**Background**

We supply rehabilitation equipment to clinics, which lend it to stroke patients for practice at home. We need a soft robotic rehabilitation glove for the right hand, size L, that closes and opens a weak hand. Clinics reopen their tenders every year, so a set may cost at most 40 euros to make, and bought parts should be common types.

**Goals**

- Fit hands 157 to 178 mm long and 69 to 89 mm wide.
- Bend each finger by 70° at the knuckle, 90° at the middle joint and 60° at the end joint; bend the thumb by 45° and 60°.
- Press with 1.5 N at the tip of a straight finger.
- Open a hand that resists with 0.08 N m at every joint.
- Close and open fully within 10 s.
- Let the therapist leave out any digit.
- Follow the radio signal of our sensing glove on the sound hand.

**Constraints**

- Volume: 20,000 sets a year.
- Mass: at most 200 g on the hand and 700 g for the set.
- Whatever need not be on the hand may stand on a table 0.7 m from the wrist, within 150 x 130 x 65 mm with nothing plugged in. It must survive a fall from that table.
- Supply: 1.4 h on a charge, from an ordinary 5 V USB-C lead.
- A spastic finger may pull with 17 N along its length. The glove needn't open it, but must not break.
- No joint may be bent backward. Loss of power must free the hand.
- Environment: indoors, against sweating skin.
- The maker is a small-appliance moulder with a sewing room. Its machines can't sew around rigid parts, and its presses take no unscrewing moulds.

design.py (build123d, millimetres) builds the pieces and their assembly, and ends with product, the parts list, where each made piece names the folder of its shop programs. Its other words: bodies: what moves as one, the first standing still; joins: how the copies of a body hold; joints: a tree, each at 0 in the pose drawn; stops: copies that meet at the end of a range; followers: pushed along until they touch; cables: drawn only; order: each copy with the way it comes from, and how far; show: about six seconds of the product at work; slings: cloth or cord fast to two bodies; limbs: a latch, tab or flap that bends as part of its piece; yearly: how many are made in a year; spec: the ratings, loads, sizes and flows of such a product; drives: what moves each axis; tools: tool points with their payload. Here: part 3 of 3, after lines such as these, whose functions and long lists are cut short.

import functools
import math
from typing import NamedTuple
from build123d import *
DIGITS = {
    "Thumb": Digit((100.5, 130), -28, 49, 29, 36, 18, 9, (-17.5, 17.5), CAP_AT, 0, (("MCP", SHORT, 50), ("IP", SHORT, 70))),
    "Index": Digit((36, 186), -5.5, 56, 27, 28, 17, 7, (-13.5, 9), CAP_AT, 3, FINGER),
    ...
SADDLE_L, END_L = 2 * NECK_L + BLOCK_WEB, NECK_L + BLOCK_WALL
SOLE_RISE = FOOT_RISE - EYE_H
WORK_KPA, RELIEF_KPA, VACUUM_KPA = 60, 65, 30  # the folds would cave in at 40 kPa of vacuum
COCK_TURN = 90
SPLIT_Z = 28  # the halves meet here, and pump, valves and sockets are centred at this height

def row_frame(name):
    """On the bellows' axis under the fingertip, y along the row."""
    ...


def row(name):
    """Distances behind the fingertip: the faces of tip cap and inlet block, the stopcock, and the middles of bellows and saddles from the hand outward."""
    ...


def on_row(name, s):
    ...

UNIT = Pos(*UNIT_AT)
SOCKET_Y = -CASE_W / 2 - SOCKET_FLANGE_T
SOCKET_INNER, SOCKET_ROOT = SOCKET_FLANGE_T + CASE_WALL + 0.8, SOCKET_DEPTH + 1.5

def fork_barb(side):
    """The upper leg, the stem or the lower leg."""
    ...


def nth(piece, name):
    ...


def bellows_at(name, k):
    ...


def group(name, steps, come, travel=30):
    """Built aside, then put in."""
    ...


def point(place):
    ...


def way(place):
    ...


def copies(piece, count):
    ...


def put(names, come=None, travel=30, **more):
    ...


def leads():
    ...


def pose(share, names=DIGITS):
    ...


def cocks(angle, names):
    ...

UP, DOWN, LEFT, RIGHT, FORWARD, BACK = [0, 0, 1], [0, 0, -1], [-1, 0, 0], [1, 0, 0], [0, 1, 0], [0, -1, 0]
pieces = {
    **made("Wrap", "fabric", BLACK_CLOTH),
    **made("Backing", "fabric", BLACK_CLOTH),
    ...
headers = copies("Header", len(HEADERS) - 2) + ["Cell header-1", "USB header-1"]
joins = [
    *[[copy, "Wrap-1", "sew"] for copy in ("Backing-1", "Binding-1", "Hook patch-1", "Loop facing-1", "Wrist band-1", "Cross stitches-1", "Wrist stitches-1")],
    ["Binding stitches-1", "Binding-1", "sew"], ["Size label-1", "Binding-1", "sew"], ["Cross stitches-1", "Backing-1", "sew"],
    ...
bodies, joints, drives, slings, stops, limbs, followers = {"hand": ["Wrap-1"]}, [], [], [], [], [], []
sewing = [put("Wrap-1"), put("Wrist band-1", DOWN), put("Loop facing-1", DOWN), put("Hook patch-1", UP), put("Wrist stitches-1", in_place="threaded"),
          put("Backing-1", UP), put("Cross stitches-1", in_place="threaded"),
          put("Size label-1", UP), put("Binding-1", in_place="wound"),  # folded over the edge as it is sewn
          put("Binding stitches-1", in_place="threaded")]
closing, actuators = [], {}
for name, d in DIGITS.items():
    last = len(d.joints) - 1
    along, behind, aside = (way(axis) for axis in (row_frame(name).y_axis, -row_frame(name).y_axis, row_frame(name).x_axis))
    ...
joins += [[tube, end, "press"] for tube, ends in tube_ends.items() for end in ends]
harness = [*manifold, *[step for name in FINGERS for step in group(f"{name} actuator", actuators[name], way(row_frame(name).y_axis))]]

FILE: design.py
air_parts = [put("Relief tee-1"), put("Valve tube-1", LEFT), put("Valve tube-2", RIGHT), put("Solenoid valve-1", LEFT), put("Solenoid valve-2", RIGHT),
             put("Vent tube-1", FORWARD), put("Vent valve-1", FORWARD), put("Socket tube-1", BACK), put("Air socket-1", BACK)]
lid = [put("Upper housing-1"), *group("board", [put("Control board-1"), put(headers, DOWN)], DOWN, 40),
       put(copies("Board screw", 4), DOWN, 40), put("Window-1", UP)]
pump_unit = [
    put("Lower housing-1"), put("Cell-1", UP, 60), put(copies("Cell pad", 2), UP, 40), put("USB socket-1", UP, 40), put(copies("Pump pad", 2), LEFT, 10),
    *group("air parts", air_parts, UP, 40),
    *group("pump", [put("Pump-1"), put("Pump sleeve-1", LEFT, 40)], UP, 40),
    put("Pump clamp-1", UP), put(copies("Clamp screw", 2), UP), put(["Pressure tube-1", "Suction tube-1"], in_place="threaded"),
    *group("lid", lid, UP, 40),
    put(copies("Case screw", 4), DOWN, 60), put(copies("Foot", 4), DOWN),
]
RESTING = ("Middle", "Ring", "Little")

product = {
    "name": "Soft pneumatic rehabilitation glove, right hand, size L",
    "yearly": 20000,
    "pieces": pieces,
    "bodies": bodies,
    "joins": joins,
    "joints": joints,
    "stops": stops,
    "slings": slings,
    "limbs": limbs,
    "followers": followers,
    "drives": drives,
    # The glove closes a digit with 14.2 N along its row. It opens it with 7.1 N at -30 kPa, 0.08 N m at each joint, to which the stretched folds add up to 0.08 N m.
    # That is its rating: a hand that resists with 0.08 N m at each joint is open after 2.2 s. A stiffer finger opens only in part, and is stretched.
    "tools": [{"on": nth("Tip cap", name), "at": point(on_row(name, row(name)["cap"] - END_L / 2) * Pos(0, 0, SOLE_RISE)), "payload_kg": 0.15}
              for name, d in DIGITS.items()],
    # Rails: cell, 3.7 V, 1.8 A with pump and all valves on, on BT1 through the 2 A fuse F1; USB, 5 V, 0.5 A, on J4 to the charger U2, which reads the thermistor on BT1 and charges from 3 to 44 C;
    # 3.0 V, 40 mA, from the regulator U4 for the chips, the display and the mirror glove's radio receiver.
    # Pump, 1.2 A: Q1, J1. Pressure valve, 0.25 A: Q2, J2. Suction valve, 0.25 A: Q3, J3. Vent valve, 0.08 A: Q4, J5. Each has a flyback diode and two leads of AWG 24.
    # Before each stroke the vent valve opens and the glove blows down to the room; in the stroke it is held shut.
    # With the other two on, the pump fills the glove from the room, to 60 kPa in 4 s; with both off, it empties the glove into the room.
    # U1 reads the cell's voltage behind Q5, through R34 and R35: it shows the charge that is left, and ends the session at 3.4 V.
    # Four touch keys are read by U5. There are no brakes or encoders: strokes are timed.
    # The power key is the stop: its own chip U6 opens Q5 in the supply of pump and valves, whatever the controller does. The pause key and the watchdog drop all four gates.
    # Without current the vent valve opens, and frees every digit whose stopcock is open from pressure and from vacuum.
    # A shut stopcock has already opened its digit to the room.
    "cables": leads(),
    "order": [
        # the carriers are bonded and tacked on while the finger backs lie flat; only then are the pockets overlocked shut, and no hard part is on yet
        *sewing,
        *closing,
        put("Manifold keeper-1", along="Wrist band-1"),
        # the rows and the manifold are tested for leaks together, and pressed onto the carriers and the keeper
        *group("harness", harness, DOWN),
        put(copies("Keeper screw", 2), DOWN), put("Face plate-1", DOWN),
        *group("Thumb actuator", actuators["Thumb"], DOWN),
        put("Fork-1", way(fork_barb(0).z_axis)), put("Thumb tube-1", in_place="threaded"), put("Tube guard-1", along="Thumb tube-1"), put("Hose-1", in_place="threaded"),
        *group("plug", [put("Hose plug-1"), put("Plug seal-1", FORWARD)], FORWARD),
        *group("pump unit", pump_unit, FORWARD),
    ],
    "show": [
        {"move": pose(0.5), "seconds": 1.4},
        {"move": pose(0), "seconds": 1.2},
        {"move": cocks(COCK_TURN, RESTING), "seconds": 0.4},
        {"move": pose(0.7, ("Thumb", "Index")), "seconds": 1.5},
        {"move": pose(0), "seconds": 1.2},
        {"move": cocks(0, RESTING), "seconds": 0.3},
    ],
    "spec": {
        "grams": 596,
        "volts": 3.7, "watts": 6.7, "run_hours": 1.4,
        "flows": [{"of": "air", "bar": WORK_KPA / 100, "bore": 2, "open": cocks(0, [name]), "shut": cocks(COCK_TURN, [name]),
                   "in": point(UNIT * Pos(0, SOCKET_Y + SOCKET_ROOT, SPLIT_Z)), "out": point(on_row(name, row(name)["cap"] - 2))} for name in DIGITS],
        # the relief pressure, a finger's force on a stopcock's lever, and the pull of a spastic finger, which an actuator bears but doesn't overcome
        "loads": [{"in": "Distributor-1", "bar": RELIEF_KPA / 100}, {"in": bellows_at("Middle", 0), "bar": RELIEF_KPA / 100}, {"joint": "middle stopcock", "newtons": 25},
                  {"on": nth("Tip cap", "Middle"), "newtons": 17, "way": way(row_frame("Middle").y_axis)}],
    },
}
